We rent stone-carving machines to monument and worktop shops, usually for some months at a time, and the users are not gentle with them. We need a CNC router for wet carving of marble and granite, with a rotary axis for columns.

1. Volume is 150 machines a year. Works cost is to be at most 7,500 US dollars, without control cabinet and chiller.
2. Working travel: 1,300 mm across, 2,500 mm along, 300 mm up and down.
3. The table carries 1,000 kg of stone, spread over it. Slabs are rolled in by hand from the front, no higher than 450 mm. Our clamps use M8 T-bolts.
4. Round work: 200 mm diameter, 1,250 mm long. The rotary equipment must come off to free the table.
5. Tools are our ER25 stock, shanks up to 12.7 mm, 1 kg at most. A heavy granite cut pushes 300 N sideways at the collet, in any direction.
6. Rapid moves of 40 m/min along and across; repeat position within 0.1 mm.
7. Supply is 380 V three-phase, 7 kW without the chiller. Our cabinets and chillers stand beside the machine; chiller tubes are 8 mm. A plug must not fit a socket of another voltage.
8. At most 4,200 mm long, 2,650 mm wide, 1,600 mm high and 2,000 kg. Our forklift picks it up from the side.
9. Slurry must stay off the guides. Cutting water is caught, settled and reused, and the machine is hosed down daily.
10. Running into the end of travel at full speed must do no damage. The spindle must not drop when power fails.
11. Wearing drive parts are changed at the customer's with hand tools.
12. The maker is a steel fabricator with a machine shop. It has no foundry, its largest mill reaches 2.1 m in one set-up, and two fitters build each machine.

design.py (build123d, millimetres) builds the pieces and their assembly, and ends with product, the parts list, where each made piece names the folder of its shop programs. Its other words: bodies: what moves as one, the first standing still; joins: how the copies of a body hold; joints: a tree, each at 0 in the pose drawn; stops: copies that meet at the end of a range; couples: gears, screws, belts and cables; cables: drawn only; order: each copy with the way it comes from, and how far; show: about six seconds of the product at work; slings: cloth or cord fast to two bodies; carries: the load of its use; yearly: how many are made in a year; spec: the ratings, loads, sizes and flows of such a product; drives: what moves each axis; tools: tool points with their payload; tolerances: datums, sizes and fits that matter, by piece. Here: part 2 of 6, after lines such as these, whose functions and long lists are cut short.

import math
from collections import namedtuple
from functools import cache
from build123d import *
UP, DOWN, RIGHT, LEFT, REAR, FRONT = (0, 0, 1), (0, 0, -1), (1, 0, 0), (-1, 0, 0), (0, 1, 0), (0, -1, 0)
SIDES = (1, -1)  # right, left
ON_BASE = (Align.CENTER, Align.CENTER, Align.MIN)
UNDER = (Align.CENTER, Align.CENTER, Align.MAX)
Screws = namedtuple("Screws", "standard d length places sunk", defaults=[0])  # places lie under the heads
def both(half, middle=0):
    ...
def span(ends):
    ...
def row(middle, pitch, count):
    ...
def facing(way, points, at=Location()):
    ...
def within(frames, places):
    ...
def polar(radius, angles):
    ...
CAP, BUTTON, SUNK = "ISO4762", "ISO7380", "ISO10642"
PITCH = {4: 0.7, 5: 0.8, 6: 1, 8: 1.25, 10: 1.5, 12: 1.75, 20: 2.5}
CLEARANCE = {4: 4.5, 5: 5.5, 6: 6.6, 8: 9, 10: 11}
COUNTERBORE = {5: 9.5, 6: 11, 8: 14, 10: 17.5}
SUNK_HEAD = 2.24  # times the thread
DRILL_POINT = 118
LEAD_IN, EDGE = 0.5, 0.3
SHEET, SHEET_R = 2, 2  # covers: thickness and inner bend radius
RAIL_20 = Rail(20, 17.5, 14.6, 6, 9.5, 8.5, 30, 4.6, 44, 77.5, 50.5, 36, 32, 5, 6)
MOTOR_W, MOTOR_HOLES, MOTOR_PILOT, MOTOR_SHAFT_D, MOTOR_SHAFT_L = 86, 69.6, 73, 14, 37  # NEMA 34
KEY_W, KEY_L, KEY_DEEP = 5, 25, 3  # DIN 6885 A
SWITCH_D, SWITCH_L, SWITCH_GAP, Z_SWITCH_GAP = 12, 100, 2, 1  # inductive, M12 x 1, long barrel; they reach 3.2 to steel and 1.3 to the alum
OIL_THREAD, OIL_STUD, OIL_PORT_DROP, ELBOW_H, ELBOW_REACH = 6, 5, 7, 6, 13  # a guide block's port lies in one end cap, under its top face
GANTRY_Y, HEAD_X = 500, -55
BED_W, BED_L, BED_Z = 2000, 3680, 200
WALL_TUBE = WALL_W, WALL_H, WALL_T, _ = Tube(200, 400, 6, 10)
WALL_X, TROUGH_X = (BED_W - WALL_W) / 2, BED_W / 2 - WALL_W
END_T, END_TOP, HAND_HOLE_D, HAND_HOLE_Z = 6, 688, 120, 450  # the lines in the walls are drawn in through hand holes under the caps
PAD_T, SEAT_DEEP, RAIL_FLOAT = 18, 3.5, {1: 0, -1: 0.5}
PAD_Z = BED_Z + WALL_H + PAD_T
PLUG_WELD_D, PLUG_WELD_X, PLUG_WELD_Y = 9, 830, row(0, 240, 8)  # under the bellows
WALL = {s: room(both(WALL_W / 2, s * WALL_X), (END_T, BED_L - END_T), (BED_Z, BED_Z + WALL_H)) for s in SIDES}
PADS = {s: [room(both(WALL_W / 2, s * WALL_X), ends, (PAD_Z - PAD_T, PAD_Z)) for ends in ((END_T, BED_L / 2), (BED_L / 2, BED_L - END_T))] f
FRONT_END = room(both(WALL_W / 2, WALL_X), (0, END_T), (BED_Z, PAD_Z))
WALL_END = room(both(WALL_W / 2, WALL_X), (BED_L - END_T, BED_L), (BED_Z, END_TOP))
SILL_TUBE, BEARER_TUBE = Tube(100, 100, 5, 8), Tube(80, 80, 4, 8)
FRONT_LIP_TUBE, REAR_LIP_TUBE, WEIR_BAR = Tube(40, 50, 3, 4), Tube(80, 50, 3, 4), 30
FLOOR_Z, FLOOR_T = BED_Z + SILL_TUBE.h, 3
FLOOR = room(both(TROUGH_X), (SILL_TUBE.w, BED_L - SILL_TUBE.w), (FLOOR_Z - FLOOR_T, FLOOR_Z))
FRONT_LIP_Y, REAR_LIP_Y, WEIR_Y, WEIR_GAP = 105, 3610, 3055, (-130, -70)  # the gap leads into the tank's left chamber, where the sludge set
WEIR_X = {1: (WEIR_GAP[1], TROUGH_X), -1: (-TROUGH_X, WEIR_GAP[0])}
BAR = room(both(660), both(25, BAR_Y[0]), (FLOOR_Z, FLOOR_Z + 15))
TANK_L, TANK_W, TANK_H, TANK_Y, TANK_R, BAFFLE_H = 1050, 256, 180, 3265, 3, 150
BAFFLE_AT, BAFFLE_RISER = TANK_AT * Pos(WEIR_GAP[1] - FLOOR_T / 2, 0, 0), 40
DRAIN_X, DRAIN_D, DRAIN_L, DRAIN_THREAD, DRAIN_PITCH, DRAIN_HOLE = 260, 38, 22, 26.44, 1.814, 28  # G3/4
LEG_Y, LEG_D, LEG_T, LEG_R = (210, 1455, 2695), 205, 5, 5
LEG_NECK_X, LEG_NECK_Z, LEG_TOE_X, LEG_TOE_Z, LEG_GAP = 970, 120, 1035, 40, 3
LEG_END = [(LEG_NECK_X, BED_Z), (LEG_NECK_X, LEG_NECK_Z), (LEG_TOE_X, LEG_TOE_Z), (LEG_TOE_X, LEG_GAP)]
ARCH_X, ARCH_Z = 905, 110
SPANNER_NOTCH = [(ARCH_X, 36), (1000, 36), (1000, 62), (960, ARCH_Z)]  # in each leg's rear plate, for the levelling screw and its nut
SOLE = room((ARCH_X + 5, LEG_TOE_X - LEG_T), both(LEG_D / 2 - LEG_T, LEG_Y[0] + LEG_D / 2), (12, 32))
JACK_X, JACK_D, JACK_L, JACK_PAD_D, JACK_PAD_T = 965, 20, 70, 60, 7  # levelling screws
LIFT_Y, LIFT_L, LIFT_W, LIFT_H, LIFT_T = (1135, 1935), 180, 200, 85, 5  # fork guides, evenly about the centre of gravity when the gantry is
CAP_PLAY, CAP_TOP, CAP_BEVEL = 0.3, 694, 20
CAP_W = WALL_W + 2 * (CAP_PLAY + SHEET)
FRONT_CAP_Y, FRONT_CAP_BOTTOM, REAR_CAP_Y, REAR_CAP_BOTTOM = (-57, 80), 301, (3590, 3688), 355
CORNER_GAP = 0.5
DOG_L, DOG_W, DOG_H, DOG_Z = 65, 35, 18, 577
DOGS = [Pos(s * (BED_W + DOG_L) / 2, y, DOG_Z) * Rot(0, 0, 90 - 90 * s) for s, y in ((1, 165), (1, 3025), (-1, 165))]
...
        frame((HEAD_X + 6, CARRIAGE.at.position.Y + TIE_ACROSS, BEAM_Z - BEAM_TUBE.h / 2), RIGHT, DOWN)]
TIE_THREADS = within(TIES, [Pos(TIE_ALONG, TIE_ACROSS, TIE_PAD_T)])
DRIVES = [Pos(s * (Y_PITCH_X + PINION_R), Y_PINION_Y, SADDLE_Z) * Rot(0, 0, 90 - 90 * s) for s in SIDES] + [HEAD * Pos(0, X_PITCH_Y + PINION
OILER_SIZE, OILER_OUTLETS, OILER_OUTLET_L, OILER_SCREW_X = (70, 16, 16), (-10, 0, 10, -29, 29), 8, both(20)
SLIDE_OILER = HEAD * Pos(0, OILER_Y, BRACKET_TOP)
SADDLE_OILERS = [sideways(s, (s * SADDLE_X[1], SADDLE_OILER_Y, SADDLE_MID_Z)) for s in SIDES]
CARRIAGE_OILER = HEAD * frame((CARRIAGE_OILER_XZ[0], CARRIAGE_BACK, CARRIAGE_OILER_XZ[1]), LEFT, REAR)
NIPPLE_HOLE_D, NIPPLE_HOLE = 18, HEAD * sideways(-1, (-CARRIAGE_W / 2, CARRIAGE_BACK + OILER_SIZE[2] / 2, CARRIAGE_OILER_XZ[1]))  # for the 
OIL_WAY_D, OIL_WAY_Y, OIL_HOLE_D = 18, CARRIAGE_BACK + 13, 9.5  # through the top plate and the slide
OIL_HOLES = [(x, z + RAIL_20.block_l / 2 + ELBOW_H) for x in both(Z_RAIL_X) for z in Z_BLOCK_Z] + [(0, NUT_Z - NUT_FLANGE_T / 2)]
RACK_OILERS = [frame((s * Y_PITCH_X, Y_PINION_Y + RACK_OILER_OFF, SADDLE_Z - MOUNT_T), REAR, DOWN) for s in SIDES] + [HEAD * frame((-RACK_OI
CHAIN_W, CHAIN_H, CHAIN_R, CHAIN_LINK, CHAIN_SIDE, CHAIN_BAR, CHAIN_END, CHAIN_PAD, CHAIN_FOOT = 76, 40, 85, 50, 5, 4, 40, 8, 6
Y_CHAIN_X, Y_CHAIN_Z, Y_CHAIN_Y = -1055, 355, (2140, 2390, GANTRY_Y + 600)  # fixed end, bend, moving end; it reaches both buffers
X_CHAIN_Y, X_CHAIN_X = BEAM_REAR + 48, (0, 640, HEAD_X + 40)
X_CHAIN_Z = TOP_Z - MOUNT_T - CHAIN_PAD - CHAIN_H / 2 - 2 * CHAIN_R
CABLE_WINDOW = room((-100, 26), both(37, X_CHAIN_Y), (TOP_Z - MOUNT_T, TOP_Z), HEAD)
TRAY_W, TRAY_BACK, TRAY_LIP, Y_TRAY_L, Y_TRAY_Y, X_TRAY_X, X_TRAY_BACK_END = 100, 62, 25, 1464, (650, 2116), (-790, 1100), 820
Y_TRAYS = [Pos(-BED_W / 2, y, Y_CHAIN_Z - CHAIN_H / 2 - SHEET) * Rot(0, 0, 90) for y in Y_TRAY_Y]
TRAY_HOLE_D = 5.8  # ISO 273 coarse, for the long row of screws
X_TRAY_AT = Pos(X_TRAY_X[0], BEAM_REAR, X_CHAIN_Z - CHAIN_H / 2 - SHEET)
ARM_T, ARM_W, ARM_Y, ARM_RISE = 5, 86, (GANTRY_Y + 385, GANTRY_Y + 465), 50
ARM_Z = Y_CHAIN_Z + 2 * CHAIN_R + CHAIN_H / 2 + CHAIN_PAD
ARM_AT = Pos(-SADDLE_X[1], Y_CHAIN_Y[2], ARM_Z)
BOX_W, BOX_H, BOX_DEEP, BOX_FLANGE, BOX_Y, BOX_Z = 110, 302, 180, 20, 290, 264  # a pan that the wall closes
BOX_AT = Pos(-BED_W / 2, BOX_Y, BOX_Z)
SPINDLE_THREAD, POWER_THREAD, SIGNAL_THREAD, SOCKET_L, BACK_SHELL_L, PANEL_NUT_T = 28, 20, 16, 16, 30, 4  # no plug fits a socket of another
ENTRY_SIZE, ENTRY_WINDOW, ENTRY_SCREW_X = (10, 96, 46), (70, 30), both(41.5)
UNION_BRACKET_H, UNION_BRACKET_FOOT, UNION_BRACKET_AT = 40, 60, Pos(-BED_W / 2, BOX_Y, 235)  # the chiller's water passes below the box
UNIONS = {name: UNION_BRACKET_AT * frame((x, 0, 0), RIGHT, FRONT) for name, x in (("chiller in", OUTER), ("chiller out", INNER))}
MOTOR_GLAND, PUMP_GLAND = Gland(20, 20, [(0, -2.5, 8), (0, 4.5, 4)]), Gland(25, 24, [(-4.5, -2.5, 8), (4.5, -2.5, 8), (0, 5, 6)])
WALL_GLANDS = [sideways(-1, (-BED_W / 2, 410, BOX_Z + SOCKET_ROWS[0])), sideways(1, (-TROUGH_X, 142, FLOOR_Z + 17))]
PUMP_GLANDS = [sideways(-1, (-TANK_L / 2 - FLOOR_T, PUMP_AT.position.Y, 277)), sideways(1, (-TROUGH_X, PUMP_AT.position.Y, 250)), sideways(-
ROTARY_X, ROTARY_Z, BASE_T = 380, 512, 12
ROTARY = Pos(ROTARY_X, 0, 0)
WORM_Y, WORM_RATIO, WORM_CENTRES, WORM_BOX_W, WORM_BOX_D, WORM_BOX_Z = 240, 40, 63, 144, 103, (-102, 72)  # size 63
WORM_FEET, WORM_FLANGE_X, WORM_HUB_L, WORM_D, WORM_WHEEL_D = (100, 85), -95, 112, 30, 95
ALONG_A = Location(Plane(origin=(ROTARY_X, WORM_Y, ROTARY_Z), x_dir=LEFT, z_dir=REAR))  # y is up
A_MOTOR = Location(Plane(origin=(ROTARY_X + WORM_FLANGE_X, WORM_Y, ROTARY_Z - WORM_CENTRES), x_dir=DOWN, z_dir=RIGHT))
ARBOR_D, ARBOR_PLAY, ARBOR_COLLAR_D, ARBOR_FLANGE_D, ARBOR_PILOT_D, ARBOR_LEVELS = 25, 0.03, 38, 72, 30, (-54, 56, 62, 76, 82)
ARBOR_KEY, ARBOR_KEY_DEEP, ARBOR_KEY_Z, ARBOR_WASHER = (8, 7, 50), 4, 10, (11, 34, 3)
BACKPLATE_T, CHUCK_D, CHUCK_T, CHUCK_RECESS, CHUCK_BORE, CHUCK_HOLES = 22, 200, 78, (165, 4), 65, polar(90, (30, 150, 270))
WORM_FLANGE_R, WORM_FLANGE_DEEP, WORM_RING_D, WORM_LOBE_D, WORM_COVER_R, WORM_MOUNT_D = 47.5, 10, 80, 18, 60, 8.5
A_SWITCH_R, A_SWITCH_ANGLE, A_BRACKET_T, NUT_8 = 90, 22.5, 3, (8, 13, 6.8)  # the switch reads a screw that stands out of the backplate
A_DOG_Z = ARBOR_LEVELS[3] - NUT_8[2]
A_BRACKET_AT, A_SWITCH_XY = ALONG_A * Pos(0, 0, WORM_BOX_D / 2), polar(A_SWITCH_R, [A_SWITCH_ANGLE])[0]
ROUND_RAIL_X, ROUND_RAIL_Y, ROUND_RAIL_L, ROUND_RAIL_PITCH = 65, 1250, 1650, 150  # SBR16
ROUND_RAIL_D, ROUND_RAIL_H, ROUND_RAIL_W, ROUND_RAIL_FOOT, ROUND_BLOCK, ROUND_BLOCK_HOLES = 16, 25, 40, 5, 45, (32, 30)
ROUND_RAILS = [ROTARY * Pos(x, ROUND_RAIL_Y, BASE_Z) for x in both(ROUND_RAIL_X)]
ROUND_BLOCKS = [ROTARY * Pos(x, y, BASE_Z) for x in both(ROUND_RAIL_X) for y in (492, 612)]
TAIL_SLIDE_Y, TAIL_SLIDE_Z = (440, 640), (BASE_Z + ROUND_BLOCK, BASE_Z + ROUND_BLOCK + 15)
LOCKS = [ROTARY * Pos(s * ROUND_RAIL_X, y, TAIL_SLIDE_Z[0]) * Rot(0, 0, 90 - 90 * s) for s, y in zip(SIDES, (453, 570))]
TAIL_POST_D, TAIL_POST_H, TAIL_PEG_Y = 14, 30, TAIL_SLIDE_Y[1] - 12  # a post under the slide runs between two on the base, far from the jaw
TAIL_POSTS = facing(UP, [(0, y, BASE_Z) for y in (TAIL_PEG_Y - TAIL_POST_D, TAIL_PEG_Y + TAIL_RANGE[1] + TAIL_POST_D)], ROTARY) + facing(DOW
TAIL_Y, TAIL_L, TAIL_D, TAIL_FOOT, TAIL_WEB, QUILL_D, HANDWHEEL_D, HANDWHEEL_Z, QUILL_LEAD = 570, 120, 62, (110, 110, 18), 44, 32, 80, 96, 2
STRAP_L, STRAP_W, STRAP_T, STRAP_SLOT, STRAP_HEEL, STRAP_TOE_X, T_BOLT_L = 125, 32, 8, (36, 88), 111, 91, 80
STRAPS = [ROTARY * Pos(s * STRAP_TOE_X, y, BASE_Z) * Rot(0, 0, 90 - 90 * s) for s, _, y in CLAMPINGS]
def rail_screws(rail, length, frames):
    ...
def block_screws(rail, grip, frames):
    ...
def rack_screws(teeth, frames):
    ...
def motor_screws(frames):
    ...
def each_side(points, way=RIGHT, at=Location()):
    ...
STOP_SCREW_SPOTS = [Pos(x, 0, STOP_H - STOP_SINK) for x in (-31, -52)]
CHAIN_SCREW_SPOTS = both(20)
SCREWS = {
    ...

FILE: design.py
    "X rack screw": Screws(SUNK, 6, 30, rack_screws(X_RACK_TEETH, [X_RACK])),
    "X stop screw": Screws(CAP, 10, 30, within(X_STOPS, STOP_SCREW_SPOTS), STOP_SINK),
    "X home dog screw": Screws(CAP, 8, 12, facing(UP, [(x, X_SWITCH_XY[1], BEAM_TOP) for x in both(X_DOG_X, X_SWITCH_XY[0])])),
    "X tray screw": Screws(BUTTON, 5, 10, facing(REAR, [(x, BEAM_REAR + SHEET, X_CHAIN_Z + 25) for x in row(0, 380, 5)])),
    "X chain fixed screw": Screws(BUTTON, 5, 8, facing(DOWN, [(X_CHAIN_X[0] + CHAIN_END / 2, X_CHAIN_Y + y, X_CHAIN_Z - CHAIN_H / 2 - SHEET) for y in CHAIN_SCREW_SPOTS])),
    "Cover screw": Screws(BUTTON, 5, 10, each_side([(x, GANTRY_Y, COVER_Z + 8) for x in (851, 1009)], FRONT) + each_side([(870, GANTRY_Y + COVER_L, z) for z in both(80, BEAM_Z)], REAR)),
    "Housing screw": Screws(CAP, 5, 16, within(DRIVES, [Pos(x, y, HOUSING_Z[1]) for x, y in polar(29, range(45, 360, 90))])),
    "Post screw": Screws(CAP, 6, 75, within(DRIVES, [Pos(x, y, MOTOR_PLATE_Z + MOTOR_PLATE_T + WASHER_6[2]) for x, y in POSTS])),
    "Drive motor screw": Screws(CAP, 6, 20, motor_screws(within(DRIVES, [DRIVE_MOTOR]))),
    "Pulley screw": Screws(CAP, 6, 16, within(DRIVES, [Pos(0, 0, LARGE_PULLEY_Z + PULLEY_L + END_WASHER_T)])),
    "Spring block screw": Screws(CAP, 6, 25, within(DRIVES, [SPRING_BLOCK.at * Pos(0, y, PIVOT_T / 2) for y in both(11)])),
    "Tension screw": Screws(CAP, 6, 70, within(DRIVES, facing(LEFT, [(SPRING_X - SPRING_FITTED - WASHER_6[2], SPRING_Y, PIVOT_T / 2)]))),
    "Carriage screw": Screws(CAP, 5, 25, block_screws(RAIL_20, 20, X_BLOCKS), CARRIAGE_T - 20),
    "Top plate screw": Screws(CAP, 8, 40, facing(FRONT, [(x, CARRIAGE_FRONT + 12, TOP_MID_Z) for x in (*both(49), *both(98))], HEAD), 12),
    "Striker screw": Screws(CAP, 10, 55, facing(DOWN, [(x, 0, STOP_SINK - STRIKER.size[2] / 2) for x in both(60)], STRIKER.at), STOP_SINK),
    "Cheek screw": Screws(SUNK, 5, 16, each_side([(HOOD_BACK_W / 2, y, z) for y, z in ((767, 770), (767, 950), (767, 1100), (830, TOP_MID_Z), (950, TOP_MID_Z))], RIGHT, HEAD)),
    "X chain moving screw": Screws(CAP, 5, 25, facing(UP, [(X_CHAIN_X[2] + CHAIN_END / 2, X_CHAIN_Y + y, TOP_Z - 6) for y in CHAIN_SCREW_SPOTS]), 6),
    "Z rail screw": Screws(CAP, 5, 20, rail_screws(RAIL_20, Z_RAIL_L, Z_RAILS)),
    "Bearing block screw": Screws(CAP, 6, 55, [place for at, size in (UPPER_BLOCK, LOWER_BLOCK)
                                               for place in facing(FRONT, [(x, 7 - size[1] / 2, z) for x in BLOCK_SCREW_X for z in both(size[2] // 2 - 8)], at)], 7),
    "Thrust cap screw": Screws(CAP, 5, 16, [THRUST_CAP.at * Pos(x, y, THRUST_CAP_T / 2) for x in both(20) for y in both(18)]),
    "Z motor plate screw": Screws(CAP, 6, 25, facing(UP, [(x, 767, Z_MOTOR_Z) for x in (*both(58), *both(90))], HEAD)),
    "Z motor screw": Screws(CAP, 6, 20, motor_screws([Z_MOTOR])),
    "Hood screw": Screws(BUTTON, 5, 20, each_side([(HOOD_W / 2, 776, z) for z in (1165, 1293)], RIGHT, HEAD)),
    "Hood back screw": Screws(BUTTON, 5, 10, facing(REAR, [(x, HOOD_Y[1], TOP_MID_Z) for x in both(80)], HEAD)),
    "Ball nut screw": Screws(CAP, 6, 20, facing(DOWN, [(x, y, NUT_Z - NUT_FLANGE_T) for x, y in NUT_HOLES], SCREW_AT)),
    "Slide screw": Screws(CAP, 5, 16, block_screws(RAIL_20, 10.7, Z_BLOCKS), SLIDE_T - 10.7),
    "Apron screw": Screws(BUTTON, 5, 16, facing(FRONT, [(x, SLIDE_FRONT - 2 * APRON_T, SLIDE_Z[0] + APRON_GRIP / 2) for x in row(0, 60, 4)], HEAD)),
    "Nut housing screw": Screws(CAP, 6, 25, facing(FRONT, [(x, SLIDE_FRONT + 7, NUT_Z + z) for x in both(29) for z in (9, 31)], HEAD), 7),
    "Clamp foot screw": Screws(CAP, 8, 30, facing(FRONT, [(x, SLIDE_FRONT - CLAMP_FOOT_T, z) for x in CLAMP_FOOT_X for z in both(35, CLAMP_Z)], HEAD)),
    "Clamp screw": Screws(CAP, 8, 45, facing(FRONT, [(x, 3 - CLAMP_EAR, z) for x in both(75) for z in both(36)], CLAMP_AT), CLAMP_EAR),
    "Conduit bracket screw": Screws(BUTTON, 6, 16, facing(FRONT, [(x, -BRACKET_T, 20) for x in both(18)], BRACKET_AT)),
    "Oil distributor screw": Screws(BUTTON, 5, 25, within([SLIDE_OILER, *SADDLE_OILERS, CARRIAGE_OILER], [Pos(x, 0, OILER_SIZE[2]) for x in OILER_SCREW_X])),
    "Worm box screw": Screws(SUNK, 8, 90, facing(DOWN, [(x, y, TABLE_Z) for x in both(WORM_FEET[0] / 2) for y in both(WORM_FEET[1] / 2, WORM_Y)], ROTARY)),
    "A motor screw": Screws(CAP, 6, 20, motor_screws([A_MOTOR])),
    "Arbor screw": Screws(CAP, 10, 25, facing(DOWN, [(0, 0, -WORM_HUB_L / 2 - ARBOR_WASHER[2])], ALONG_A)),
    "Backplate screw": Screws(CAP, 8, 30, facing(DOWN, [(x, y, ARBOR_LEVELS[2]) for x, y in polar(27, (0, 90, 180, 270))], ALONG_A)),
    "Chuck screw": Screws(CAP, 10, 35, facing(DOWN, [(x, y, ARBOR_LEVELS[3]) for x, y in CHUCK_HOLES], ALONG_A)),
    "A home dog screw": Screws(CAP, 8, 20, facing(DOWN, [(0, -A_SWITCH_R, A_DOG_Z)], ALONG_A * Rot(0, 0, -60))),
    "A switch bracket screw": Screws(CAP, 8, 12, facing(UP, [(x, y, A_BRACKET_T) for x, y in polar(WORM_FLANGE_R, both(A_SWITCH_ANGLE))], A_BRACKET_AT)),
    "Round rail screw": Screws(CAP, 5, 16, within(ROUND_RAILS, [Pos(x, y, ROUND_RAIL_FOOT) for x in both(15) for y in row(0, ROUND_RAIL_PITCH, ROUND_RAIL_L // ROUND_RAIL_PITCH)])),
    "Tail post screw": Screws(CAP, 8, 40, within(TAIL_POSTS, [Pos(0, 0, TAIL_POST_H)])),
    "Tail slide screw": Screws(CAP, 5, 16, within(ROUND_BLOCKS, [Pos(x, y, ROUND_BLOCK + 9) for x in both(ROUND_BLOCK_HOLES[0] / 2) for y in both(ROUND_BLOCK_HOLES[1] / 2)]), 6),
    "Lock block screw": Screws(CAP, 5, 16, within(LOCKS, [Pos(x, 0, 9) for x in both(17.5)]), 6),
    "Tailstock screw": Screws(CAP, 8, 30, facing(UP, [(x, y, TAIL_SLIDE_Z[1] + TAIL_FOOT[2]) for x in both(40) for y in both(40, TAIL_Y)], ROTARY)),
    "Heel screw": Screws(CAP, 8, 50, within(STRAPS, [Pos(STRAP_HEEL, 0, 50 - BASE_T)])),
}
SHOULDER_SCREWS = within(DRIVES, [Pos(*PIVOT_XY, SHOULDER_L), Pos(*KEEPER_XY, SHOULDER_L)])
BEAM_DOWELS = each_side([(*DOWEL_XY, SADDLE_Z + FOOT_T)], DOWN)  # a dowel's place is its outer end
BLOCK_DOWELS = facing(FRONT, [(x, CARRIAGE_BACK, UPPER_BLOCK.at.position.Z) for x in BLOCK_SCREW_X], HEAD)  # they take the ball screw's thrust
CLAMP_DOWELS = facing(REAR, [(x, SLIDE_FRONT - CLAMP_FOOT_T, CLAMP_Z) for x in CLAMP_FOOT_X], HEAD)  # reamed once the spindle is square to the table


# ---------------------------------------------------------------- features that the pieces share


def revolved(points):
    """A solid of revolution about z through the points (radius, height)."""
    with BuildPart() as solid:
        with BuildSketch(Plane.XZ):
            Polygon(*points, align=None)
        revolve(axis=Axis.Z)
    return solid.part


def cut(tool, at, places):
    """Cuts the tool from the piece that stands at `at`, at places given in the machine."""
    with Locations(*[at.inverse() * place for place in places]):
        add(tool, mode=Mode.SUBTRACT)


def clear(at, *names):
    """Clearance holes for these sets of screws, with counterbores or countersinks."""
    for screws in map(SCREWS.get, names):
        r = CLEARANCE[screws.d] / 2
        if screws.standard == SUNK:
            head = SUNK_HEAD * screws.d / 2 + 0.1
            mouth = [(0, 0), (head, 0), (r, r - head)]
        elif screws.sunk:
            head = COUNTERBORE[screws.d] / 2
            mouth = [(0, screws.sunk), (head, screws.sunk), (head, 0), (r, 0)]
        else:
            mouth = [(0, 0), (r, 0)]
        cut(revolved([*mouth, (r, -screws.length), (0, -screws.length)]), at, screws.places)


def blind_thread(d, reach):
    """A tapped hole for a screw that reaches so far: thread, core hole and the drill's point."""
    thread, core = reach + 2 * PITCH[d], (d - PITCH[d]) / 2
    floor = thread + 2.5 * PITCH[d]
    return revolved([(0, 0), (d / 2, 0), (d / 2, -thread), (core, -thread), (core, -floor), (0, -floor - core / math.tan(math.radians(DRILL_POINT / 2)))])


def tap_blind(at, *names):
    for screws in map(SCREWS.get, names):
        cut(blind_thread(screws.d, screws.length), at, screws.places)


def tap_through(at, *names):
    for screws in map(SCREWS.get, names):
        cut(rod(screws.d, -screws.length - 10, 0), at, screws.places)


def dowel_holes(at, places):
    """Reamed 3 deeper than the dowel reaches, with the drill's point."""
    r, floor = DOWEL_D / 2, DOWEL_L + 3
    cut(revolved([(0, 0), (r, 0), (r, floor), (0, floor + r / math.tan(math.radians(DRILL_POINT / 2)))]), at, places)


def rod(d, z0, z1):
    return revolved([(0, z0), (d / 2, z0), (d / 2, z1), (0, z1)])


def ring(bore, d, z0, z1, edge=0):
    """A ring, its outer edges chamfered if `edge` is given."""
    rim = [(d / 2 - edge, z0), (d / 2, z0 + edge), (d / 2, z1 - edge), (d / 2 - edge, z1)] if edge else [(d / 2, z0), (d / 2, z1)]
    return revolved([(bore / 2, z0), *rim, (bore / 2, z1)])


def seat(d, z0, z1):
    """A bore from z0 to its mouth at z1, with a lead-in there."""
    lead = math.copysign(LEAD_IN, z1 - z0)
    return revolved([(0, z0), (d / 2, z0), (d / 2, z1 - lead), (d / 2 + LEAD_IN, z1), (0, z1)])


def hexagon(flats, z0, z1, mode=Mode.ADD):
    extrude(Plane.XY.offset(z0) * Face(Wire.make_polygon(polar(flats / math.sqrt(3), range(0, 360, 60)))), amount=z1 - z0, dir=UP, mode=mode)


def tube_section(tube):
    with BuildSketch() as section:
        RectangleRounded(tube.w, tube.h, tube.r)
        RectangleRounded(tube.w - 2 * tube.wall, tube.h - 2 * tube.wall, tube.r - tube.wall, mode=Mode.SUBTRACT)
    return section.sketch


def tube_along_x(tube, length):
    with BuildPart() as bar:
        extrude(Plane.YZ * tube_section(tube), amount=length / 2, both=True)
    return bar.part


def shifted(points, u, v):
    return [(a - u, b - v) for a, b in points]


def inset(points, t):
    """The line that runs t to the left of the line through these points."""
    corners = [Vector(*point) for point in points]
    lefts = [Vector(a.Y - b.Y, b.X - a.X).normalized() for a, b in zip(corners, corners[1:])]
    moved = [corner + (a + b) * (t / (1 + a.dot(b))) for corner, a, b in zip(corners, lefts[:1] + lefts, lefts + lefts[-1:])]
    return [(corner.X, corner.Y) for corner in moved]


def outline(points, radii=()):
    """A face through the points; radii lists (point, radius) for the corners that are round."""
    turn = sum(a[0] * b[1] - a[1] * b[0] for a, b in zip(points, points[1:] + points[:1]))
    with BuildSketch() as face:
        Polygon(*(points if turn > 0 else points[::-1]), align=None)
        for point, radius in radii:
            fillet(face.vertices().sort_by_distance((*point, 0))[0], radius)
    return face.sketch


def bend_radii(points, t, r):
    """Radii of the bends of a sheet that lies left of the line: along the line, and along its other face."""
    lefts = [(b[0] - a[0]) * (c[1] - b[1]) > (b[1] - a[1]) * (c[0] - b[0]) for a, b, c in zip(points, points[1:], points[2:])]
    return [(p, r + t * left) for p, left in zip(points[1:], lefts)], [(p, r + t * (not left)) for p, left in zip(inset(points, t)[1:], lefts)]


def folded(points, t=SHEET, r=SHEET_R):
    """The section of a folded sheet that lies to the left of the line through these points."""
    near, far = bend_radii(points, t, r)
    return outline(points + inset(points, t)[::-1], near + far)


def flange(edge, width, angle, flat):
    """Bends a flange toward +z of `edge`, a plane on the sheet's outer face whose x runs along the bend and whose y
    points off the sheet. `flat` is the flange's outline, from the end of the bend; gives the flange's plane."""
    axis = Axis(edge.origin + edge.z_dir * (SHEET + SHEET_R), edge.x_dir)
    end = Face(Wire.make_polygon([edge.from_local_coords((x, 0, z)) for x, z in ((-width / 2, 0), (width / 2, 0), (width / 2, SHEET), (-width / 2, SHEET))]))
    revolve(end, axis=axis, revolution_arc=angle)
    normal = edge.z_dir.rotate(axis, angle)
    plane = Plane(origin=axis.position - normal * (SHEET + SHEET_R), x_dir=edge.x_dir, z_dir=normal)
    extrude(plane * outline(flat), amount=SHEET)
    return plane


def strip(width, length):
    return [(-width / 2, 0), (width / 2, 0), (width / 2, length), (-width / 2, length)]


def keyway(width, length, floor, z):
    """A keyway in a shaft along z, open toward +y."""
    with BuildSketch() as slot:
        SlotOverall(length, width, rotation=90)
    extrude(Plane(origin=(0, floor, z), x_dir=LEFT, z_dir=REAR) * slot.sketch, amount=width, mode=Mode.SUBTRACT)


def hub_keyway(bore, width, rise, z0, z1):
    with Locations((0, 0, z0)):
        Box(width, bore / 2 + rise, z1 - z0, align=(Align.CENTER, Align.MIN, Align.MIN), mode=Mode.SUBTRACT)


# ---------------------------------------------------------------- bed


def side_wall(s):
    at, (_, length, _) = WALL[s]
    with BuildPart() as wall:
        extrude(Plane.XZ * tube_section(WALL_TUBE), amount=length / 2, both=True)
        tap_through(at, "Front cap screw", "Rear cap screw", "Dog screw")
        if s < 0:
            tap_through(at, "Y tray screw", "Connector box screw", "Union bracket screw", "Earth screw")
            cut(rod(MOTOR_GLAND.thread, -WALL_T, 0), at, WALL_GLANDS)
            cut(rod(PUMP_GLAND.thread, -WALL_T, 0), at, PUMP_GLANDS[1:])
    return wall.part


def make_right_wall():
    return side_wall(1)


def make_left_wall():
    return side_wall(-1)


def rail_pad(s, k):
    """Rail, rack and buffer blocks stand on one milled face, which ends in a shoulder beside the rail."""
    at, size = PADS[s][k]
    with BuildPart() as pad:
        Box(*size)
        with Locations((s * (WALL_W - Y_SEAT_W[s]) / 2, 0, PAD_T / 2)):
            Box(Y_SEAT_W[s], size[1], SEAT_DEEP, align=UNDER, mode=Mode.SUBTRACT)
        with Locations(*[(s * (PLUG_WELD_X - WALL_X), y) for y in PLUG_WELD_Y]):
            Hole(PLUG_WELD_D / 2)
        tap_through(at, "Y rail screw", "Y rack screw", "Y stop screw")
    return pad.part


def make_right_rail_pad():
    return rail_pad(1, 0)


def make_left_rail_pad():
    return rail_pad(-1, 0)


def make_right_rear_rail_pad():
    return rail_pad(1, 1)


def make_left_rear_rail_pad():
    return rail_pad(-1, 1)


def end_plate(at, size):
    Box(*size)
    with Locations(*facing(REAR, [(0, 0, HAND_HOLE_Z - at.position.Z)])):
        Hole(HAND_HOLE_D / 2)


def make_wall_end_plate():
    with BuildPart() as plate:
        end_plate(*WALL_END)
        clear(WALL_END.at, "Y frame screw")
    return plate.part


def make_front_end_plate():
    with BuildPart() as plate:
        end_plate(*FRONT_END)
        tap_through(FRONT_END.at, "Front frame screw")
    return plate.part


def make_front_sill():
    with BuildPart() as sill:
        add(tube_along_x(SILL_TUBE, 2 * TROUGH_X))
        tap_through(PLACES["Front sill"][0], "Castor screw")
    return sill.part


def make_rear_sill():
    return tube_along_x(SILL_TUBE, 2 * TROUGH_X)


def make_bearer():
    return tube_along_x(BEARER_TUBE, 2 * TROUGH_X)


def make_front_lip():
    return tube_along_x(FRONT_LIP_TUBE, 2 * TROUGH_X)


def make_rear_lip():
    return tube_along_x(REAR_LIP_TUBE, 2 * TROUGH_X)


def weir(s):
    """Solid, so that no water stands in it."""
    with BuildPart() as bar:
        Box(span(WEIR_X[s]), WEIR_BAR, WEIR_BAR)
    return bar.part


def make_right_weir():
    return weir(1)


def make_left_weir():
    return weir(-1)


def make_trough_floor():
    with BuildPart() as floor:
        Box(*FLOOR.size)
        with Locations((0, TANK_Y - BED_L / 2)):
            Box(TANK_L, TANK_W - 2 * FLOOR_T, FLOOR_T, mode=Mode.SUBTRACT)
    return floor.part


def tank_line(height):
    return [(-TANK_W / 2, height), (-TANK_W / 2, 0), (TANK_W / 2, 0), (TANK_W / 2, height)]


def make_tank():
    with BuildPart() as tank:
        extrude(Plane.YZ * folded(tank_line(TANK_H), FLOOR_T, TANK_R), amount=TANK_L / 2 + FLOOR_T, both=True)
        with GridLocations(2 * DRAIN_X, 1, 2, 1):
            Hole(DRAIN_HOLE / 2)
    return tank.part


def tank_section(height):
    line = tank_line(height)
    return Plane.YZ * outline(inset(line, FLOOR_T), bend_radii(line, FLOOR_T, TANK_R)[1])


def make_tank_end():
    with BuildPart() as plate:
        extrude(tank_section(TANK_H), amount=FLOOR_T / 2, both=True)
    return plate.part


def make_left_tank_end():
    with BuildPart() as plate:
        extrude(tank_section(TANK_H), amount=FLOOR_T / 2, both=True)
        cut(rod(PUMP_GLAND.thread + 0.4, -FLOOR_T, 0), PLACES["Left tank end"][0], PUMP_GLANDS[:1])
    return plate.part


def make_tank_baffle():
    """Its wing reaches over the floor to the right weir's end, so that no slurry gets past it into the right chamber."""
    wall, front, floor = FLOOR_T - TANK_W / 2, WEIR_Y - WEIR_BAR / 2 - TANK_Y, TANK_H + FLOOR_T
    wing = [(wall, BAFFLE_H), (wall + BAFFLE_RISER, BAFFLE_H), (wall + BAFFLE_RISER, floor + WEIR_BAR), (front, floor + WEIR_BAR), (front, floor), (wall, floor)]
    with BuildPart() as plate:
        extrude(tank_section(BAFFLE_H), amount=FLOOR_T / 2, both=True)
        extrude(Plane.YZ * outline(wing), amount=FLOOR_T / 2, both=True)
    return plate.part


def make_drain_socket():
    return ring(DRAIN_THREAD, DRAIN_D, 0, DRAIN_L, 1)

def make_table_bar():
    """Its holes are blind, so that none pierces the trough."""
    with BuildPart() as bar:
        Box(*BAR.size)
        tap_blind(BAR.at, "Table screw")
    return bar.part


def leg_plate(arch):
    with BuildPart() as plate:
        extrude(Plane.XZ * outline(LEG_END + arch + [(-x, z) for x, z in LEG_END[::-1]]), amount=LEG_T / 2, both=True)
    return plate.part


def make_front_leg_plate():
    return leg_plate([])


def make_arched_leg_plate():
    return leg_plate([(ARCH_X, LEG_GAP), (ARCH_X, ARCH_Z), (-ARCH_X, ARCH_Z), (-ARCH_X, LEG_GAP)])


def make_rear_leg_plate():
    side = [(ARCH_X, LEG_GAP), *SPANNER_NOTCH]
    return leg_plate(side + [(-x, z) for x, z in side[::-1]])


def make_leg_end():
    with BuildPart() as end:
        extrude(Plane.XZ * folded(shifted(LEG_END[::-1], LEG_NECK_X, 0), LEG_T, LEG_R), amount=LEG_D / 2 - LEG_T, both=True)
    return end.part


def make_sole():
    with BuildPart() as sole:
        Box(*SOLE.size)
        with Locations((JACK_X - SOLE.at.position.X, 0)):
            Hole(JACK_D / 2)
    return sole.part


def make_fork_guide():
    half = LIFT_W / 2
    with BuildPart() as loop:
        extrude(Plane.YZ * folded([(-half, LIFT_H), (-half, 0), (half, 0), (half, LIFT_H)], LIFT_T, LIFT_T), amount=LIFT_L / 2, both=True)
    return loop.part


def tie_pad():
    with BuildPart() as pad:
        Box(TIE_L, TIE_W, TIE_PAD_T, align=ON_BASE)
        tap_through(TIES[0], "Transport screw")
    return pad.part


def make_wall_tie_pad():
    return tie_pad()


def make_beam_tie_pad():
    return tie_pad()


def make_transport_strap():
    with BuildPart() as strap:
        with BuildSketch():
            SlotOverall(TIE_L, TIE_W)
        extrude(amount=TIE_T)
        clear(PLACES["Transport strap"][0], "Transport screw")
    return strap.part


def front_cap(s):
    """A box with a bevelled face: four bevels and four sides folded from one blank."""
    height, depth = CAP_TOP - FRONT_CAP_BOTTOM, FRONT_CAP_Y[1] - FRONT_CAP_Y[0]
    back = (SHEET + SHEET_R) * math.tan(math.radians(22.5))  # from a sharp corner to the start of its bend
    slope = CAP_BEVEL * math.sqrt(2) - 2 * back
    face = Plane(origin=(0, 0, 0), x_dir=LEFT, z_dir=REAR)
    with BuildPart() as cap:
        extrude(face * outline(shifted(strip(CAP_W - 2 * (CAP_BEVEL + back), height - 2 * (CAP_BEVEL + back)), 0, height / 2 - CAP_BEVEL - back)), amount=SHEET)
        for turn, across, along, reach in ((0, CAP_W, height, depth), (180, CAP_W, height, -FRONT_CAP_Y[0] - CORNER_GAP), (90, height, CAP_W, depth), (270, height, CAP_W, depth)):
            narrow, wide = across - 2 * (CAP_BEVEL + back), across - 2 * (SHEET + CORNER_GAP)
            bevel = flange(Plane(face.location * Rot(0, 0, turn) * Pos(0, along / 2 - CAP_BEVEL - back, 0)), narrow, 45, [(-narrow / 2, 0), (narrow / 2, 0), (wide / 2, slope), (-wide / 2, slope)])
            flange(Plane(bevel.location * Pos(0, slope, 0)), wide, 45, strip(wide, reach - CAP_BEVEL - back))
        clear(PLACES["Right front cap" if s > 0 else "Left front cap"][0], "Front cap screw")
    return cap.part


def make_right_front_cap():
    return front_cap(1)


def make_left_front_cap():
    return front_cap(-1)


def make_rear_cap():
    height, depth, bend = CAP_TOP - REAR_CAP_BOTTOM, REAR_CAP_Y[1] - REAR_CAP_Y[0], SHEET + SHEET_R
    with BuildPart() as cap:
        extrude(folded([(CAP_W / 2, -depth), (CAP_W / 2, 0), (-CAP_W / 2, 0), (-CAP_W / 2, -depth)]), amount=height - bend)
        flange(Plane(origin=(0, 0, height - bend), x_dir=RIGHT, z_dir=FRONT), CAP_W - 2 * bend, 90, strip(CAP_W - 2 * bend, depth - bend))
        clear(PLACES["Rear cap"][0], "Rear cap screw")
    return cap.part


def table_strip(ends):
    """Each screw goes through a notch in the feet of two strips."""
    with BuildPart() as bar:
        with BuildSketch(Plane.XZ):
            add(outline(STRIP_OUTLINE))
            for chamber in STRIP_CHAMBERS:
                add(outline(chamber), mode=Mode.SUBTRACT)
        extrude(amount=span(ends) / 2, both=True)
        clear(Pos(0, sum(ends) / 2, TABLE_Z - STRIP_H), "Table screw")
    return bar.part


def make_table_strip():
    return table_strip(STRIP_Y)


def make_short_table_strip():
    return table_strip(SHORT_STRIP_Y)


def make_dog():
    with BuildPart() as dog:
        Box(DOG_L, DOG_W, DOG_H)
        clear(DOGS[0], "Dog screw")
    return dog.part


def make_buffer_block():
    with BuildPart() as block:
        Box(STOP_L, STOP_W, STOP_H, align=(Align.MAX, Align.CENTER, Align.MIN))
        clear(Y_STOPS[0], "Y stop screw")
        cut(blind_thread(BUFFER_THREAD, BUFFER_STUD), Location(), facing(RIGHT, [(0, 0, STOP_H / 2)]))
    return block.part


def make_bellows_frame():
    with BuildPart() as frame:
        Box(*Y_FRAME.size)
        tap_through(Y_FRAME.at, "Y frame screw")
    return frame.part


def make_front_bellows_frame():
    low, high = FRONT_FRAME_Z
    with BuildPart() as frame:
        extrude(Plane.YZ * folded([(0, low), (0, high), (FRONT_FRAME_Y, high), (FRONT_FRAME_Y, Y_BELLOWS_Z[1])], FRONT_FRAME_T, FRONT_FRAME_T), amount=Y_BELLOWS_W / 2, both=True)
        clear(PLACES["Front bellows frame"][0], "Front frame screw")
    return frame.part


def rack(teeth):
    """Its pitch line is the x axis and its teeth point to +y; it ends in the middle of a gap."""
    slope, half, root = math.tan(math.radians(PRESSURE_ANGLE)), (TOOTH_PITCH / 2 - BACKLASH) / 2, -1.25 * MODULE
    tooth = [(half - root * slope, root), (half - MODULE * slope, MODULE), (MODULE * slope - half, MODULE), (root * slope - half, root)]
    edge, end = [(x + u, v) for x in row(0, TOOTH_PITCH, teeth)[::-1] for u, v in tooth], teeth * TOOTH_PITCH / 2
    extrude(Face(Wire.make_polygon([(-end, root), (-end, MODULE - RACK_W), (end, MODULE - RACK_W), (end, root), *edge])), amount=RACK_H, dir=UP)


def make_y_rack():
    with BuildPart() as bar:
        rack(Y_RACK_TEETH)
        clear(Y_RACKS[0], "Y rack screw")
    return bar.part


def make_x_rack():
    with BuildPart() as bar:
        rack(X_RACK_TEETH)
        clear(X_RACK, "X rack screw")
    return bar.part


def tray(length):
    """Its back leg lies on y = 0 and its floor on z = 0."""
    extrude(Plane.YZ * folded([(0, TRAY_BACK), (0, 0), (TRAY_W, 0), (TRAY_W, TRAY_LIP)]), amount=length)


def make_y_chain_tray():
    with BuildPart() as channel:
        tray(Y_TRAY_L)
        clear(Y_TRAYS[0], "Y tray screw", "Cable grip screw")
        clear(Y_TRAYS[1], "Y chain fixed screw")
    return channel.part


def make_connector_box():
    """Its front and rear end in feet on the wall; top and bottom are folded in between them."""
    bend, gap = SHEET + SHEET_R, SHEET + 0.2
    line = [(0, -BOX_FLANGE), (0, SHEET), (SHEET - BOX_W, SHEET), (SHEET - BOX_W, BOX_DEEP - SHEET), (0, BOX_DEEP - SHEET), (0, BOX_DEEP + BOX_FLANGE)]
    lid = [(BOX_DEEP / 2 - bend, 0), (BOX_DEEP / 2 - gap, SHEET), (BOX_DEEP / 2 - gap, BOX_W - bend)]
    with BuildPart() as box:
        extrude(Plane.XY.offset(bend) * folded(line), amount=BOX_H - 2 * bend)
        for z, way in ((bend, FRONT), (BOX_H - bend, REAR)):
            flange(Plane(origin=(-BOX_W, BOX_DEEP / 2, z), x_dir=way, z_dir=RIGHT), BOX_DEEP - 2 * bend, 90, lid + [(-y, x) for y, x in lid[::-1]])
        with Locations(*[(bend - BOX_W, y, BOX_H / 2) for y in (SHEET / 2, BOX_DEEP - SHEET / 2)]):  # front and rear reach to the corners
            Box(BOX_W - 2 * bend - 2 * SHEET, SHEET, BOX_H, align=(Align.MIN, Align.CENTER, Align.CENTER))
        for name, thread in (("Spindle socket", SPINDLE_THREAD), ("Motor socket", POWER_THREAD), ("Signal socket", SIGNAL_THREAD), ("Output socket", SIGNAL_THREAD)):
            cut(rod(thread + 0.4, -SHEET, 0), BOX_AT, PLACES[name])
        with Locations((Y_CHAIN_X + BED_W / 2, BOX_DEEP - SHEET / 2, Y_CHAIN_Z - BOX_Z)):
            Box(ENTRY_WINDOW[0], SHEET, ENTRY_WINDOW[1], mode=Mode.SUBTRACT)
        clear(BOX_AT, "Connector box screw", "Cable entry screw")
    return box.part


def make_union_bracket():
    with BuildPart() as bracket:
        extrude(folded([(0, -UNION_BRACKET_FOOT), (0, SHEET), (-BOX_W, SHEET)]), amount=UNION_BRACKET_H / 2, both=True)
        cut(rod(SIGNAL_THREAD + 0.4, -SHEET, 0), UNION_BRACKET_AT, UNIONS.values())
        clear(UNION_BRACKET_AT, "Union bracket screw")
    return bracket.part


# ---------------------------------------------------------------- gantry


def drive_seat(at, drive):
    """The hole for a drive's bearing housing, and the threads for its pivot, keeper, spring block and rack oiler."""
    cut(rod(HOUSING_HOLE_D, -MOUNT_T, 0), at, [drive])
    cut(rod(8, -MOUNT_T, 0), at, [drive * Pos(*PIVOT_XY), drive * Pos(*KEEPER_XY)])
    cut(blind_thread(OIL_THREAD, OIL_STUD), at, RACK_OILERS)
    tap_blind(at, "Spring block screw")


def saddle(s):
    at, size = SADDLE[s]
    with BuildPart() as plate:
        Box(*size)
        clear(at, "Saddle screw")
        drive_seat(at, DRIVES[SIDES.index(s)])
        tap_through(at, "Beam screw")
        cut(rod(DOWEL_D, 0, FOOT_T + MOUNT_T), at, BEAM_DOWELS)
        cut(blind_thread(8, TIE_REACH), at, TIE_THREADS[:1])
        tap_blind(at, "Saddle end screw", "Skirt screw", "Switch bracket screw", "Belt guard screw", "Chain arm screw", "Oil distributor screw")
    return plate.part


def make_right_saddle():
    return saddle(1)


def make_left_saddle():
    return saddle(-1)


def saddle_end(name, upstand):
    """The bellows' moving frame; it is notched over rail and rack, and meets the buffer."""
    at, (half, notch), top = PLACES[name][0], (Y_BELLOWS_W / 2, SADDLE_END_NOTCH[0] / 2), Y_BELLOWS_Z[1] - PAD_Z
    foot = [(-half, top), (-half, SADDLE_END_GAP), (-notch, SADDLE_END_GAP), (-notch, SADDLE_END_NOTCH[1]), (notch, SADDLE_END_NOTCH[1]), (notch, SADDLE_END_GAP), (half, SADDLE_END_GAP), (half, top)]
    with BuildPart() as plate:
        extrude(Plane.XZ * outline(foot), amount=SADDLE_END_T / 2, both=True)
        if upstand:
            inner, outer = (upstand * (x - WALL_X) for x in UPSTAND_X)
            extrude(Plane.XZ * outline([(inner, top), (outer, top), (outer, UPSTAND_Z - PAD_Z), (inner, UPSTAND_Z - PAD_Z)]), amount=SADDLE_END_T / 2, both=True)
            tap_through(at, "Cover screw")
        clear(at, "Saddle end screw")
    return plate.part


def make_right_saddle_front():
    return saddle_end("Right saddle front", 1)


def make_left_saddle_front():
    return saddle_end("Left saddle front", -1)


def make_saddle_rear():
    return saddle_end("Saddle rear", 0)


def make_saddle_skirt():
    with BuildPart() as skirt:
        Box(*SKIRT.size)
        clear(SKIRT.at, "Skirt screw")
    return skirt.part


def make_switch_bracket():
    with BuildPart() as bracket:
        Box(*FLAG.size)
        with Locations((0, 0, -FLAG.size[2] / 2)):
            Cylinder(SWITCH_D / 2, FLAG_THREAD_L, align=ON_BASE, mode=Mode.SUBTRACT)
        with Locations((0, 0, FLAG_THREAD_L - FLAG.size[2] / 2)):
            Cylinder(FLAG_BORE / 2, FLAG.size[2], align=ON_BASE, mode=Mode.SUBTRACT)
        clear(FLAG.at, "Switch bracket screw")
    return bracket.part


def make_belt_guard():
    with BuildPart() as guard:
        extrude(Plane.XZ * folded([(GUARD_X[1], 0), (0, 0), (0, SADDLE_Z - MOUNT_T - GUARD_Z)], GUARD_T, GUARD_T), amount=GUARD_LEG_W / 2, both=True)
        with Locations((sum(GUARD_X) / 2, 0)):
            Box(span(GUARD_X), GUARD_L, GUARD_T, align=UNDER)
        fillet(guard.edges().filter_by(Axis.Z).filter_by(lambda edge: abs(edge.center().Y) > GUARD_LEG_W), 10)
        clear(GUARDS[0], "Belt guard screw")
    return guard.part


def make_chain_arm():
    front, rear = (y - Y_CHAIN_Y[2] for y in ARM_Y)
    with BuildPart() as arm:
        extrude(Plane.XZ * folded([(-ARM_W, 0), (0, 0), (0, ARM_RISE)], ARM_T, ARM_T), amount=-CHAIN_END)
        extrude(Plane.YZ * outline([(0, 2 * ARM_T), (0, ARM_RISE), (CHAIN_END, ARM_RISE), (rear, SADDLE_Z - ARM_Z), (front, SADDLE_Z - ARM_Z), (front, SADDLE_Z - MOUNT_T - ARM_Z)]), amount=-ARM_T)
        clear(ARM_AT, "Chain arm screw", "Y chain moving screw")
    return arm.part


def make_beam():
    with BuildPart() as beam:
        add(tube_along_x(BEAM_TUBE, BEAM_L))
        tap_through(BEAM_AT, "X stop screw", "X home dog screw", "X tray screw", "Cover screw", "Earth screw")
    return beam.part


def make_beam_end_plate():
    with BuildPart() as plate:
        with BuildSketch(Plane.YZ):
            RectangleRounded(BEAM_TUBE.w - BEAM_TUBE.wall, BEAM_TUBE.h - BEAM_TUBE.wall, BEAM_TUBE.r - BEAM_TUBE.wall / 2)
            Circle(BEAM_END_HOLE / 2, mode=Mode.SUBTRACT)
        extrude(amount=BEAM_END_T / 2, both=True)
    return plate.part


def beam_foot(s):
    corners = [(s * x, y) for x, y in FOOT_OUTLINE]
    with BuildPart() as foot:
        extrude(outline(corners, [(point, 8) for point in corners]), amount=FOOT_T / 2, both=True)
        clear(FOOT_AT[s], "Beam screw")
        cut(rod(DOWEL_D, 0, DOWEL_L), FOOT_AT[s], BEAM_DOWELS)
    return foot.part


def make_right_beam_foot():
    return beam_foot(1)


def make_left_beam_foot():
    return beam_foot(-1)


def make_x_rail_pad():
    """The rail rests on a ledge."""
    length, thick, high = X_PAD.size
    with BuildPart() as pad:
        Box(length, thick, high)
        with Locations((0, -thick / 2, -RAIL_20.width / 2)):
            Box(length, X_LEDGE, high, align=(Align.CENTER, Align.MIN, Align.MIN), mode=Mode.SUBTRACT)
        tap_through(X_PAD.at, "X rail screw")
    return pad.part


def make_x_rack_pad():
    with BuildPart() as pad:
        Box(*X_RACK_PAD.size)
        tap_through(X_RACK_PAD.at, "X rack screw")
    return pad.part


def make_bulkhead():
    """The X bellows' fixed frame, round the beam's front and top."""
    (front, rear), (bottom, top) = X_BELLOWS_Y, X_BELLOWS_Z
    corners = shifted([(front - 2, bottom), (BEAM_FRONT, bottom), (BEAM_FRONT, BEAM_TOP), (rear - BEAM_TUBE.r, BEAM_TOP), (rear, BEAM_TOP + BEAM_TUBE.r), (rear, top + 2), (front - 2, top + 2)], BEAM_Y, BEAM_Z)
    with BuildPart() as plate:
        extrude(Plane.YZ * outline(corners, [(corners[2], BEAM_TUBE.r)]), amount=BULKHEAD_T / 2, both=True)
    return plate.part


def make_bellows_runner():
    with BuildPart() as runner:
        Box(*RUNNER.size)
    return runner.part


def make_x_chain_tray():
    with BuildPart() as channel:
        tray(X_TRAY_X[1] - X_TRAY_X[0])
        with Locations((X_TRAY_BACK_END - X_TRAY_X[0], 0, 0)):  # it passes behind the right cover
            Box(X_TRAY_X[1], 8, TRAY_BACK, align=Align.MIN, mode=Mode.SUBTRACT)
        cut(rod(TRAY_HOLE_D, -SHEET, 0), X_TRAY_AT, SCREWS["X tray screw"].places)
        clear(X_TRAY_AT, "X chain fixed screw")
    return channel.part


def cover_shell(s):
    with BuildPart() as shell:
        extrude(Plane.YZ * folded(COVER_OUTLINE), amount=s * (COVER_X[1] - COVER_X[0]))
        with Locations((s * COVER_TAB[0] / 2, SHEET / 2, 0)):
            Box(COVER_TAB[0], SHEET, COVER_TAB[1], align=UNDER)
        clear(Pos(s * COVER_X[0], GANTRY_Y, COVER_Z), "Cover screw")
    return shell.part


def make_right_cover():
    return cover_shell(1)


def make_left_cover():
    return cover_shell(-1)


def cover_side():
    return outline(inset(COVER_OUTLINE, SHEET), bend_radii(COVER_OUTLINE, SHEET, SHEET_R)[1])


def make_cover_outer_side():
    """Plain, so that the cover can be hosed."""
    with BuildPart() as side:
        extrude(Plane.YZ * cover_side(), amount=SHEET / 2, both=True)
    return side.part


def make_cover_inner_side():
    with BuildPart() as side:
        extrude(Plane.YZ * cover_side(), amount=SHEET / 2, both=True)
        Box(SHEET, COVER_INNER_L, COVER_H, align=(Align.CENTER, Align.MIN, Align.MIN), mode=Mode.INTERSECT)
    return side.part


# ---------------------------------------------------------------- belt drive


def make_pivot_plate():
    with BuildPart() as plate:
        extrude(outline(PIVOT_OUTLINE, [(point, 8) for point in PIVOT_OUTLINE]), amount=PIVOT_T)
        add(seat(HOUSING_D, 0, PIVOT_T), mode=Mode.SUBTRACT)
        with Locations(PIVOT_XY):
            Hole(PIVOT_HOLE_D / 2)
        with Locations(KEEPER_XY):
            Hole(PIVOT_SLOT_D / 2)
        tap_through(DRIVES[0], "Post screw", "Housing screw")
        tap_blind(DRIVES[0], "Tension screw")
    return plate.part


def housing_outside():
    (low, high), fit = HOUSING_Z, (HOUSING_D - HOUSING_PLAY) / 2
    return [(fit - LEAD_IN, low), (fit, low + LEAD_IN), (fit, PIVOT_T), (HOUSING_COLLAR_D / 2, PIVOT_T), (HOUSING_COLLAR_D / 2, high)]


def housing_inside():
    (low, high), bore, shoulder = HOUSING_Z, (BEARING_6202.outside - BEARING_PRESS) / 2, BEARING_Z[1] + BEARING_6202.width
    return [(bore + LEAD_IN, low), (bore, low + LEAD_IN), (bore, shoulder), (HOUSING_LIP_D / 2, shoulder), (HOUSING_LIP_D / 2, high)]


def make_bearing_housing():
    with BuildPart() as housing:
        add(revolved(housing_outside() + housing_inside()[::-1]))
        add(rod(CLIP_35[0], CLIP_Z, CLIP_Z + CLIP_35[2]), mode=Mode.SUBTRACT)
        clear(DRIVES[0], "Housing screw")
    return housing.part


def pinion_section():
    """Involute teeth; one points along -x."""
    base, root, tip = PINION_R * math.cos(math.radians(PRESSURE_ANGLE)), PINION_R - 1.25 * MODULE, PINION_R + MODULE
    involute = lambda r: math.degrees(math.tan(math.acos(base / r)) - math.acos(base / r))
    half = lambda r: math.degrees((TOOTH_PITCH / 2 - BACKLASH) / (2 * PINION_R)) + involute(PINION_R) - involute(max(r, base))
    with BuildSketch() as section:
        with BuildLine():
            for k in range(PINION_TEETH):
                mid, step = 180 + k * 360 / PINION_TEETH, 360 / PINION_TEETH
                on = lambda r, side: polar(r, [mid + side * half(r)])[0]
                Line(on(root, -1), on(base, -1))
                ThreePointArc(on(base, -1), on(PINION_R, -1), on(tip, -1))
                Line(on(tip, -1), on(tip, 1))
                ThreePointArc(on(tip, 1), on(PINION_R, 1), on(base, 1))
                Polyline(on(base, 1), on(root, 1), polar(root, [mid + step - half(root)])[0])
        make_face()
    return section.sketch


def make_pinion_shaft():
    with BuildPart() as shaft:
        extrude(Plane.XY.offset(PINION_Z[0]) * pinion_section(), amount=PINION_Z[1] - PINION_Z[0], dir=UP)
        add(revolved([(0, PINION_Z[1]), (SPACER_D / 2, PINION_Z[1]), (SPACER_D / 2, BEARING_Z[0]), (SHAFT_D / 2, BEARING_Z[0]),
                      (SHAFT_D / 2, SHAFT_TOP - LEAD_IN), (SHAFT_D / 2 - LEAD_IN, SHAFT_TOP), (0, SHAFT_TOP)]))
        keyway(KEY_W, KEY_L, SHAFT_D / 2 - KEY_DEEP, SHAFT_KEY_Z)
        tap_blind(DRIVES[0], "Pulley screw")
    return shaft.part


def make_bearing_spacer():
    return ring(SHAFT_D + SPACER_PLAY, SPACER_D, 0, BEARING_Z[1] - BEARING_Z[0] - BEARING_6202.width, EDGE)


def make_pulley_spacer():
    return ring(SHAFT_D + SPACER_PLAY, SPACER_D, 0, LARGE_PULLEY_Z - BEARING_Z[1] - BEARING_6202.width, EDGE)


def make_motor_post():
    return ring(CLEARANCE[6], POST_D, 0, POST_H, LEAD_IN)


def make_drive_motor_plate():
    """Slides on its posts to tighten the belt."""
    with BuildPart() as plate:
        with BuildSketch():
            add(outline(MOTOR_PLATE_OUTLINE, [(point, 8) for point in MOTOR_PLATE_OUTLINE]))
            Circle(SHAFT_WINDOW_D / 2, mode=Mode.SUBTRACT)
            with Locations((BELT_CENTRES, 0)):
                Circle(MOTOR_PILOT / 2 + 0.2, mode=Mode.SUBTRACT)
            with Locations(*POSTS):
                SlotCenterToCenter(BELT_TAKE_UP, CLEARANCE[6], mode=Mode.SUBTRACT)
        extrude(amount=MOTOR_PLATE_T)
        tap_through(PLACES["Drive motor plate"][0], "Drive motor screw")
    return plate.part


def make_spring_block():
    with BuildPart() as block:
        Box(*SPRING_BLOCK.size)
        clear(DRIVES[0] * SPRING_BLOCK.at, "Spring block screw", "Tension screw")
    return block.part


def make_mesh_spring():
    return ring(SPRING_D - 2 * SPRING_WIRE, SPRING_D, 0, SPRING_FITTED)


# ---------------------------------------------------------------- head


def make_carriage():
    at, (_, thick, height) = CARRIAGE
    with BuildPart() as plate:
        Box(*CARRIAGE.size)
        low = CHANNEL_Z - at.position.Z
        corners = [(-CHANNEL_W / 2, low), (CHANNEL_W / 2, low), (CHANNEL_W / 2, height / 2), (-CHANNEL_W / 2, height / 2)]
        extrude(Plane.XZ.offset(thick / 2) * outline(corners, [(point, CHANNEL_R) for point in corners[:2]]), amount=-CHANNEL_DEEP, mode=Mode.SUBTRACT)
        clear(at, "Carriage screw", "Top plate screw")
        tap_blind(at, "Z rail screw", "Cheek screw", "Z motor plate screw", "Hood screw", "Oil distributor screw")
        tap_through(at, "Bearing block screw")
        dowel_holes(at, BLOCK_DOWELS)
        cut(blind_thread(8, TIE_REACH), at, TIE_THREADS[1:])
        cut(rod(SWITCH_D + 0.5, 0, SWITCH_L), at, [Z_SWITCH])
    return plate.part


def make_top_plate():
    at = TOP_PLATE.at
    with BuildPart() as plate:
        Box(*TOP_PLATE.size)
        with BuildSketch():
            with Locations((at.inverse() * CABLE_WINDOW.at).position):
                RectangleRounded(*CABLE_WINDOW.size[:2], CHANNEL_R)
        extrude(amount=MOUNT_T, both=True, mode=Mode.SUBTRACT)
        drive_seat(at, DRIVES[2])
        clear(at, "X chain moving screw")
        tap_blind(at, "Top plate screw", "Cheek screw", "Hood back screw", "Earth screw")
        tap_through(at, "Striker screw")
        cut(rod(SWITCH_D + 0.5, 0, SWITCH_L), at, [X_SWITCH])
        cut(rod(OIL_WAY_D, -MOUNT_T, 0), at, [HEAD * Pos(0, OIL_WAY_Y, TOP_Z)])
    return plate.part


def make_striker():
    with BuildPart() as bar:
        Box(*STRIKER.size)
        clear(STRIKER.at, "Striker screw")
    return bar.part


def cheek(s):
    """Braces the top plate, meets the X buffer and is the X bellows' moving frame."""
    at = PLACES["Right cheek" if s > 0 else "Left cheek"][0]
    with BuildPart() as plate:
        extrude(Plane.YZ * outline(shifted(CHEEK_FOOT + CHEEK_TOP[s], CARRIAGE_BACK, TOP_Z)), amount=CHEEK_T / 2, both=True)
        clear(at, "Cheek screw", "Hood screw")
        if s < 0:
            cut(rod(GLAND_THREAD + 0.5, -CHEEK_T, 0), at, CONDUIT_GLANDS[1:])
            cut(rod(NIPPLE_HOLE_D, 0, CHEEK_T), at, [NIPPLE_HOLE])
    return plate.part


def make_right_cheek():
    return cheek(1)


def make_left_cheek():
    return cheek(-1)


def make_z_motor_plate():
    at = Z_MOTOR_PLATE.at
    with BuildPart() as plate:
        Box(*Z_MOTOR_PLATE.size)
        cut(rod(HOUSING_HOLE_D, 0, Z_MOTOR_PLATE_T), at, [Z_MOTOR])
        cut(seat(MOTOR_PILOT + 0.1, 3, 0), at, [Z_MOTOR])
        clear(at, "Z motor plate screw")
        tap_through(at, "Z motor screw")
    return plate.part


def bearing_block(at, size, d, shoulder, sign):
    """The seat opens away from the nut; its lip touches the outer ring only."""
    closed, mouth = (at.position.Z + s * sign * size[2] / 2 for s in (-1, 1))
    Box(*size)
    for tool in (rod(BLOCK_NECK_D, closed, mouth), rod(BLOCK_LIP_D, shoulder - sign * BLOCK_RELIEF, mouth), seat(d, shoulder, mouth)):
        cut(tool, at, [SCREW_AT])
    clear(at, "Bearing block screw")


def make_upper_bearing_block():
    with BuildPart() as block:
        bearing_block(*UPPER_BLOCK, BEARING_6004.outside, SCREW_Z[1], 1)
        tap_blind(UPPER_BLOCK.at, "Thrust cap screw")
        dowel_holes(UPPER_BLOCK.at, BLOCK_DOWELS)
    return block.part


def make_thrust_cap():
    with BuildPart() as cap:
        with BuildSketch():
            RectangleRounded(*THRUST_CAP.size[:2], 4)
            Circle(BLOCK_LIP_D / 2, mode=Mode.SUBTRACT)
        extrude(amount=THRUST_CAP_T / 2, both=True)
        clear(THRUST_CAP.at, "Thrust cap screw")
    return cap.part


def make_lower_bearing_block():
    with BuildPart() as block:
        bearing_block(*LOWER_BLOCK, BEARING_6004.outside, SCREW_Z[0] + TAIL_FLOAT, -1)
    return block.part


def make_screw_spacer():
    return ring(BEARING_6004.bore + SPACER_PLAY, SCREW_SPACER_D, 0, SCREW_SPACER_Z[1] - SCREW_SPACER_Z[0], EDGE)

def make_nut_housing():
    at = NUT_HOUSING.at
    with BuildPart() as housing:
        Box(*NUT_HOUSING.size)
        cut(seat(NUT_D + 0.1, NUT_Z + NUT_HOUSING.size[2], NUT_Z), at, [SCREW_AT])
        tap_blind(at, "Ball nut screw", "Nut housing screw")
    return housing.part


def make_slide_plate():
    at, (wide, deep, high) = SLIDE
    with BuildPart() as plate:
        Box(wide, deep, high)
        with Locations((0, (deep - RIB_H) / 2, 0)):
            Box(wide - 2 * RIB_W, RIB_H, high, mode=Mode.SUBTRACT)
        clear(at, "Slide screw", "Nut housing screw")
        tap_through(at, "Conduit bracket screw")
        tap_blind(at, "Clamp foot screw", "Apron screw")
        dowel_holes(at, CLAMP_DOWELS)
        cut(rod(OIL_HOLE_D, -SLIDE_T, 0), at, facing(FRONT, [(x, SLIDE_FRONT, z) for x, z in OIL_HOLES], HEAD))
    return plate.part


def make_apron_strip():
    with BuildPart() as bar:
        Box(*APRON_STRIP.size)
        clear(APRON_STRIP.at, "Apron screw")
    return bar.part


def clamp_base_section():
    back = SLIDE_FRONT - SPINDLE_Y
    side = [(CLAMP_W / 2, CLAMP_GAP), (CLAMP_W / 2, back - CLAMP_FOOT_T), (CLAMP_FOOT_W / 2, back - CLAMP_FOOT_T), (CLAMP_FOOT_W / 2, back)]
    with BuildSketch() as section:
        add(outline(side + [(-x, y) for x, y in side[::-1]]))
        Circle(SPINDLE_D / 2, mode=Mode.SUBTRACT)
    return section.sketch


def make_clamp_base():
    with BuildPart() as base:
        extrude(clamp_base_section(), amount=CLAMP_H / 2, both=True)
        clear(CLAMP_AT, "Clamp foot screw")
        tap_blind(CLAMP_AT, "Clamp screw")
        dowel_holes(CLAMP_AT, CLAMP_DOWELS)
        cut(blind_thread(8, VALVE_STUD), CLAMP_AT, within(VALVES, facing(RIGHT, [(0, 0, 0)])))
    return base.part
